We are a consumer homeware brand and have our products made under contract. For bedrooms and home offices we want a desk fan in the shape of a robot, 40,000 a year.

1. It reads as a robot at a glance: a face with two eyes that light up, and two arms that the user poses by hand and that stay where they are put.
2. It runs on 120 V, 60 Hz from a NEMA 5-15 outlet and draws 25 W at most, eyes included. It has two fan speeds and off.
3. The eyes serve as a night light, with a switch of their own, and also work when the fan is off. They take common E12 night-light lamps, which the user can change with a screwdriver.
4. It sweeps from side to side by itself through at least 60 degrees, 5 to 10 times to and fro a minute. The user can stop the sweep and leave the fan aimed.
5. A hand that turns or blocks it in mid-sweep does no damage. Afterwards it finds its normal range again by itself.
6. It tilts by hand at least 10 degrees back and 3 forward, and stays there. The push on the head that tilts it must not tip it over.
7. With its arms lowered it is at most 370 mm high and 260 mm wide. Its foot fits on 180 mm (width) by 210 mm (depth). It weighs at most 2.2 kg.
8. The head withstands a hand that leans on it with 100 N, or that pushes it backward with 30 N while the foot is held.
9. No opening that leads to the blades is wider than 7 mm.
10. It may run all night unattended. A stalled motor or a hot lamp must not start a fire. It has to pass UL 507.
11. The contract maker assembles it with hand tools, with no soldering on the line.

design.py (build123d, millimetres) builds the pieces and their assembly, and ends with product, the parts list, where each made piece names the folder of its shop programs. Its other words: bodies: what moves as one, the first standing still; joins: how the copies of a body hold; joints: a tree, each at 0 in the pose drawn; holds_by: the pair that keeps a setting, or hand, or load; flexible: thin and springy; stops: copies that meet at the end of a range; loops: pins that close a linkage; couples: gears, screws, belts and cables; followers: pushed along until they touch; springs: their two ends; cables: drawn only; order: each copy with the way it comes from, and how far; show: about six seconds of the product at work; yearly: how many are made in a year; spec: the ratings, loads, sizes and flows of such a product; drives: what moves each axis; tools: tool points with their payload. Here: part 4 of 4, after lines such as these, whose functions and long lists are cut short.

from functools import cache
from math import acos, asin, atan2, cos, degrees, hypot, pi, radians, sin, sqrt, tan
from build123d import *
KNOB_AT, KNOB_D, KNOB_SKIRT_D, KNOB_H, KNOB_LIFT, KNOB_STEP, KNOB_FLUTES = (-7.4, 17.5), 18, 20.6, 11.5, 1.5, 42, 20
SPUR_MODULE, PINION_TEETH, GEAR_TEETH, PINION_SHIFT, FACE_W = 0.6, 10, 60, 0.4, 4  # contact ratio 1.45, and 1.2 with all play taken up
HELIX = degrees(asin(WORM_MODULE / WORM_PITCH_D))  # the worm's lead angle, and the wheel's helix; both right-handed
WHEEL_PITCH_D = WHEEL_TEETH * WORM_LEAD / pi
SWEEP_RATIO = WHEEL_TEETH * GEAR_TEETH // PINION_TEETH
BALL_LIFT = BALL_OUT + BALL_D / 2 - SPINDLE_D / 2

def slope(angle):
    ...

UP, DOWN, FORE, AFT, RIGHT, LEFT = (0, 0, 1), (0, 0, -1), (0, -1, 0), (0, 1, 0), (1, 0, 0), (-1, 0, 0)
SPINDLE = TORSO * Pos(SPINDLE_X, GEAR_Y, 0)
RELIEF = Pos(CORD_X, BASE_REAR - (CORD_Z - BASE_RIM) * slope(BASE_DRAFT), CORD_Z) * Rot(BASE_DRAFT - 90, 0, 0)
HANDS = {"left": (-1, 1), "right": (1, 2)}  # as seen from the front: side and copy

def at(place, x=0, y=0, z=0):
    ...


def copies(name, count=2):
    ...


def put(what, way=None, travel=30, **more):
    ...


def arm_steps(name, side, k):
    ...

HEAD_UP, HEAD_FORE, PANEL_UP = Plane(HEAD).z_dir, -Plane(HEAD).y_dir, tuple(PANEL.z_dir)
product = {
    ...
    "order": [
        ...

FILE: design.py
        {"group": "gearbox", "steps": [put("Gear case-1"), put("Spindle dowel-1", DOWN), put("Crank gear-1", UP, 40), put("@crank", DOWN), put("Crank screw-1", DOWN)]},
        {"group": "clutch", "steps": [put("Pinion spindle-1"), put("Clutch spring-1", RIGHT), put("Clutch ball-1", LEFT), put("Clutch ball-2", RIGHT),
                                      put("Worm wheel-1", UP, aside={f"Clutch ball-{k}": [-s * BALL_LIFT, 0, 0] for s, k in HANDS.values()})]},
        {"group": "motor", "steps": [
            put(["Stator-1", "Coil bobbin-1", "Coil winding-1", "Coil wrap-1", *copies("Shading ring")]), put("@armature", FORE, 90), put("@bearing 1", FORE, 70), put("@bearing 2", AFT, 60),
            put("@gearbox", AFT, 100), put(copies("Motor lock washer"), FORE), put(copies("Motor bolt"), FORE, 45),
            put("@clutch", path=[[0, 0, FACE_W], [0, 0, 36]], lead=pi * WHEEL_PITCH_D / slope(HELIX), at=at(SPINDLE)),  # the wheel turns a little as its teeth enter the worm
            put("Gear lid-1", UP), put(copies("Lid screw"), UP)]},
        {"group": "back", "steps": [put("Rear shell-1"), put("@motor", FORE, 140), put(copies("Mount screw"), FORE, 70), put("Sweep knob-1", UP), put("Sweep knob screw-1", UP)]},
        put("@back", AFT, 80), put(copies("Swivel screw", 4), AFT, 50), put("Link pin-2", UP, 12), put("Link nut-2", DOWN, 6),
        put("Motor plug-1", FORE), put(copies("Harness clamp"), FORE, 70), put(copies("Clamp screw"), FORE, 70),
        put("Impeller-1", FORE, 40), put("Impeller clip-1", LEFT, 10), put("Neck plate-1", FORE),
        *[step for name, (s, k) in HANDS.items() for step in (arm_steps(name, s, k), put(f"@{name} arm", FORE, 80))],
        put("Shroud-1", FORE),
        {"group": "chest", "steps": [put("Front shell-1"), put(["Badge-1", *copies("Oval button"), *copies("Round button"), "Left trim-1", "Right trim-1"], FORE), put(copies("Trim screw"), AFT, 50)]},
        put("@chest", FORE, 160), put(copies("Shell screw", 4), AFT, 90),
        put("Neck-1", UP), put("Head floor-1", UP), put(copies("Neck screw"), UP, 40), put(copies("Lamp holder"), HEAD_UP), put(copies("Lamp"), HEAD_FORE),
        {"group": "face", "steps": [put("Head cover-1"), put(copies("Lens"), HEAD_FORE), put("Visor-1", HEAD_FORE), put(copies("Visor screw"), HEAD_FORE), put("Ear-1", LEFT), put("Ear-2", RIGHT)]},
        put("@face", HEAD_UP, 60), put(copies("Head screw"), HEAD_UP),
        put("Strain relief-1", Plane(RELIEF).z_dir), put("Plug-1", UP),  # both come on the cord
        {"group": "bottom", "steps": [put("Bottom cover-1"), put("Earth screw-1", DOWN), put("Earth terminal-1", UP), put("Earth washer-1", UP), put("Earth nut-1", UP), put(copies("Foot", 4), DOWN)]},
        put("@bottom", DOWN), put(copies("Cover screw", 4), DOWN),
    ],
    "show": [
        {"move": {"left shoulder": -100, "right shoulder": -40, "left elbow": -40, "right elbow": -85, "tilt": -8}, "light": True, "seconds": 1},
        {"move": {"speed": -KNOB_STEP}, "seconds": 0.4},
        {"move": {"fan": 360 * SWEEP_RATIO}, "seconds": 4.5, "steady": True},
        {"move": {"left shoulder": 0, "right shoulder": 0, "left elbow": 0, "right elbow": 0, "tilt": 0, "speed": 0}, "seconds": 0.8},
    ],
    "spec": {
        "grams": 1700,
        "size": [229, None, 330], "volts": 120, "watts": 25,
        "loads": [{"on": "Head cover-1", "newtons": 100, "way": DOWN}, {"on": "Head cover-1", "newtons": 30, "way": AFT}],  # a hand leans on it, or tilts it
    },
}
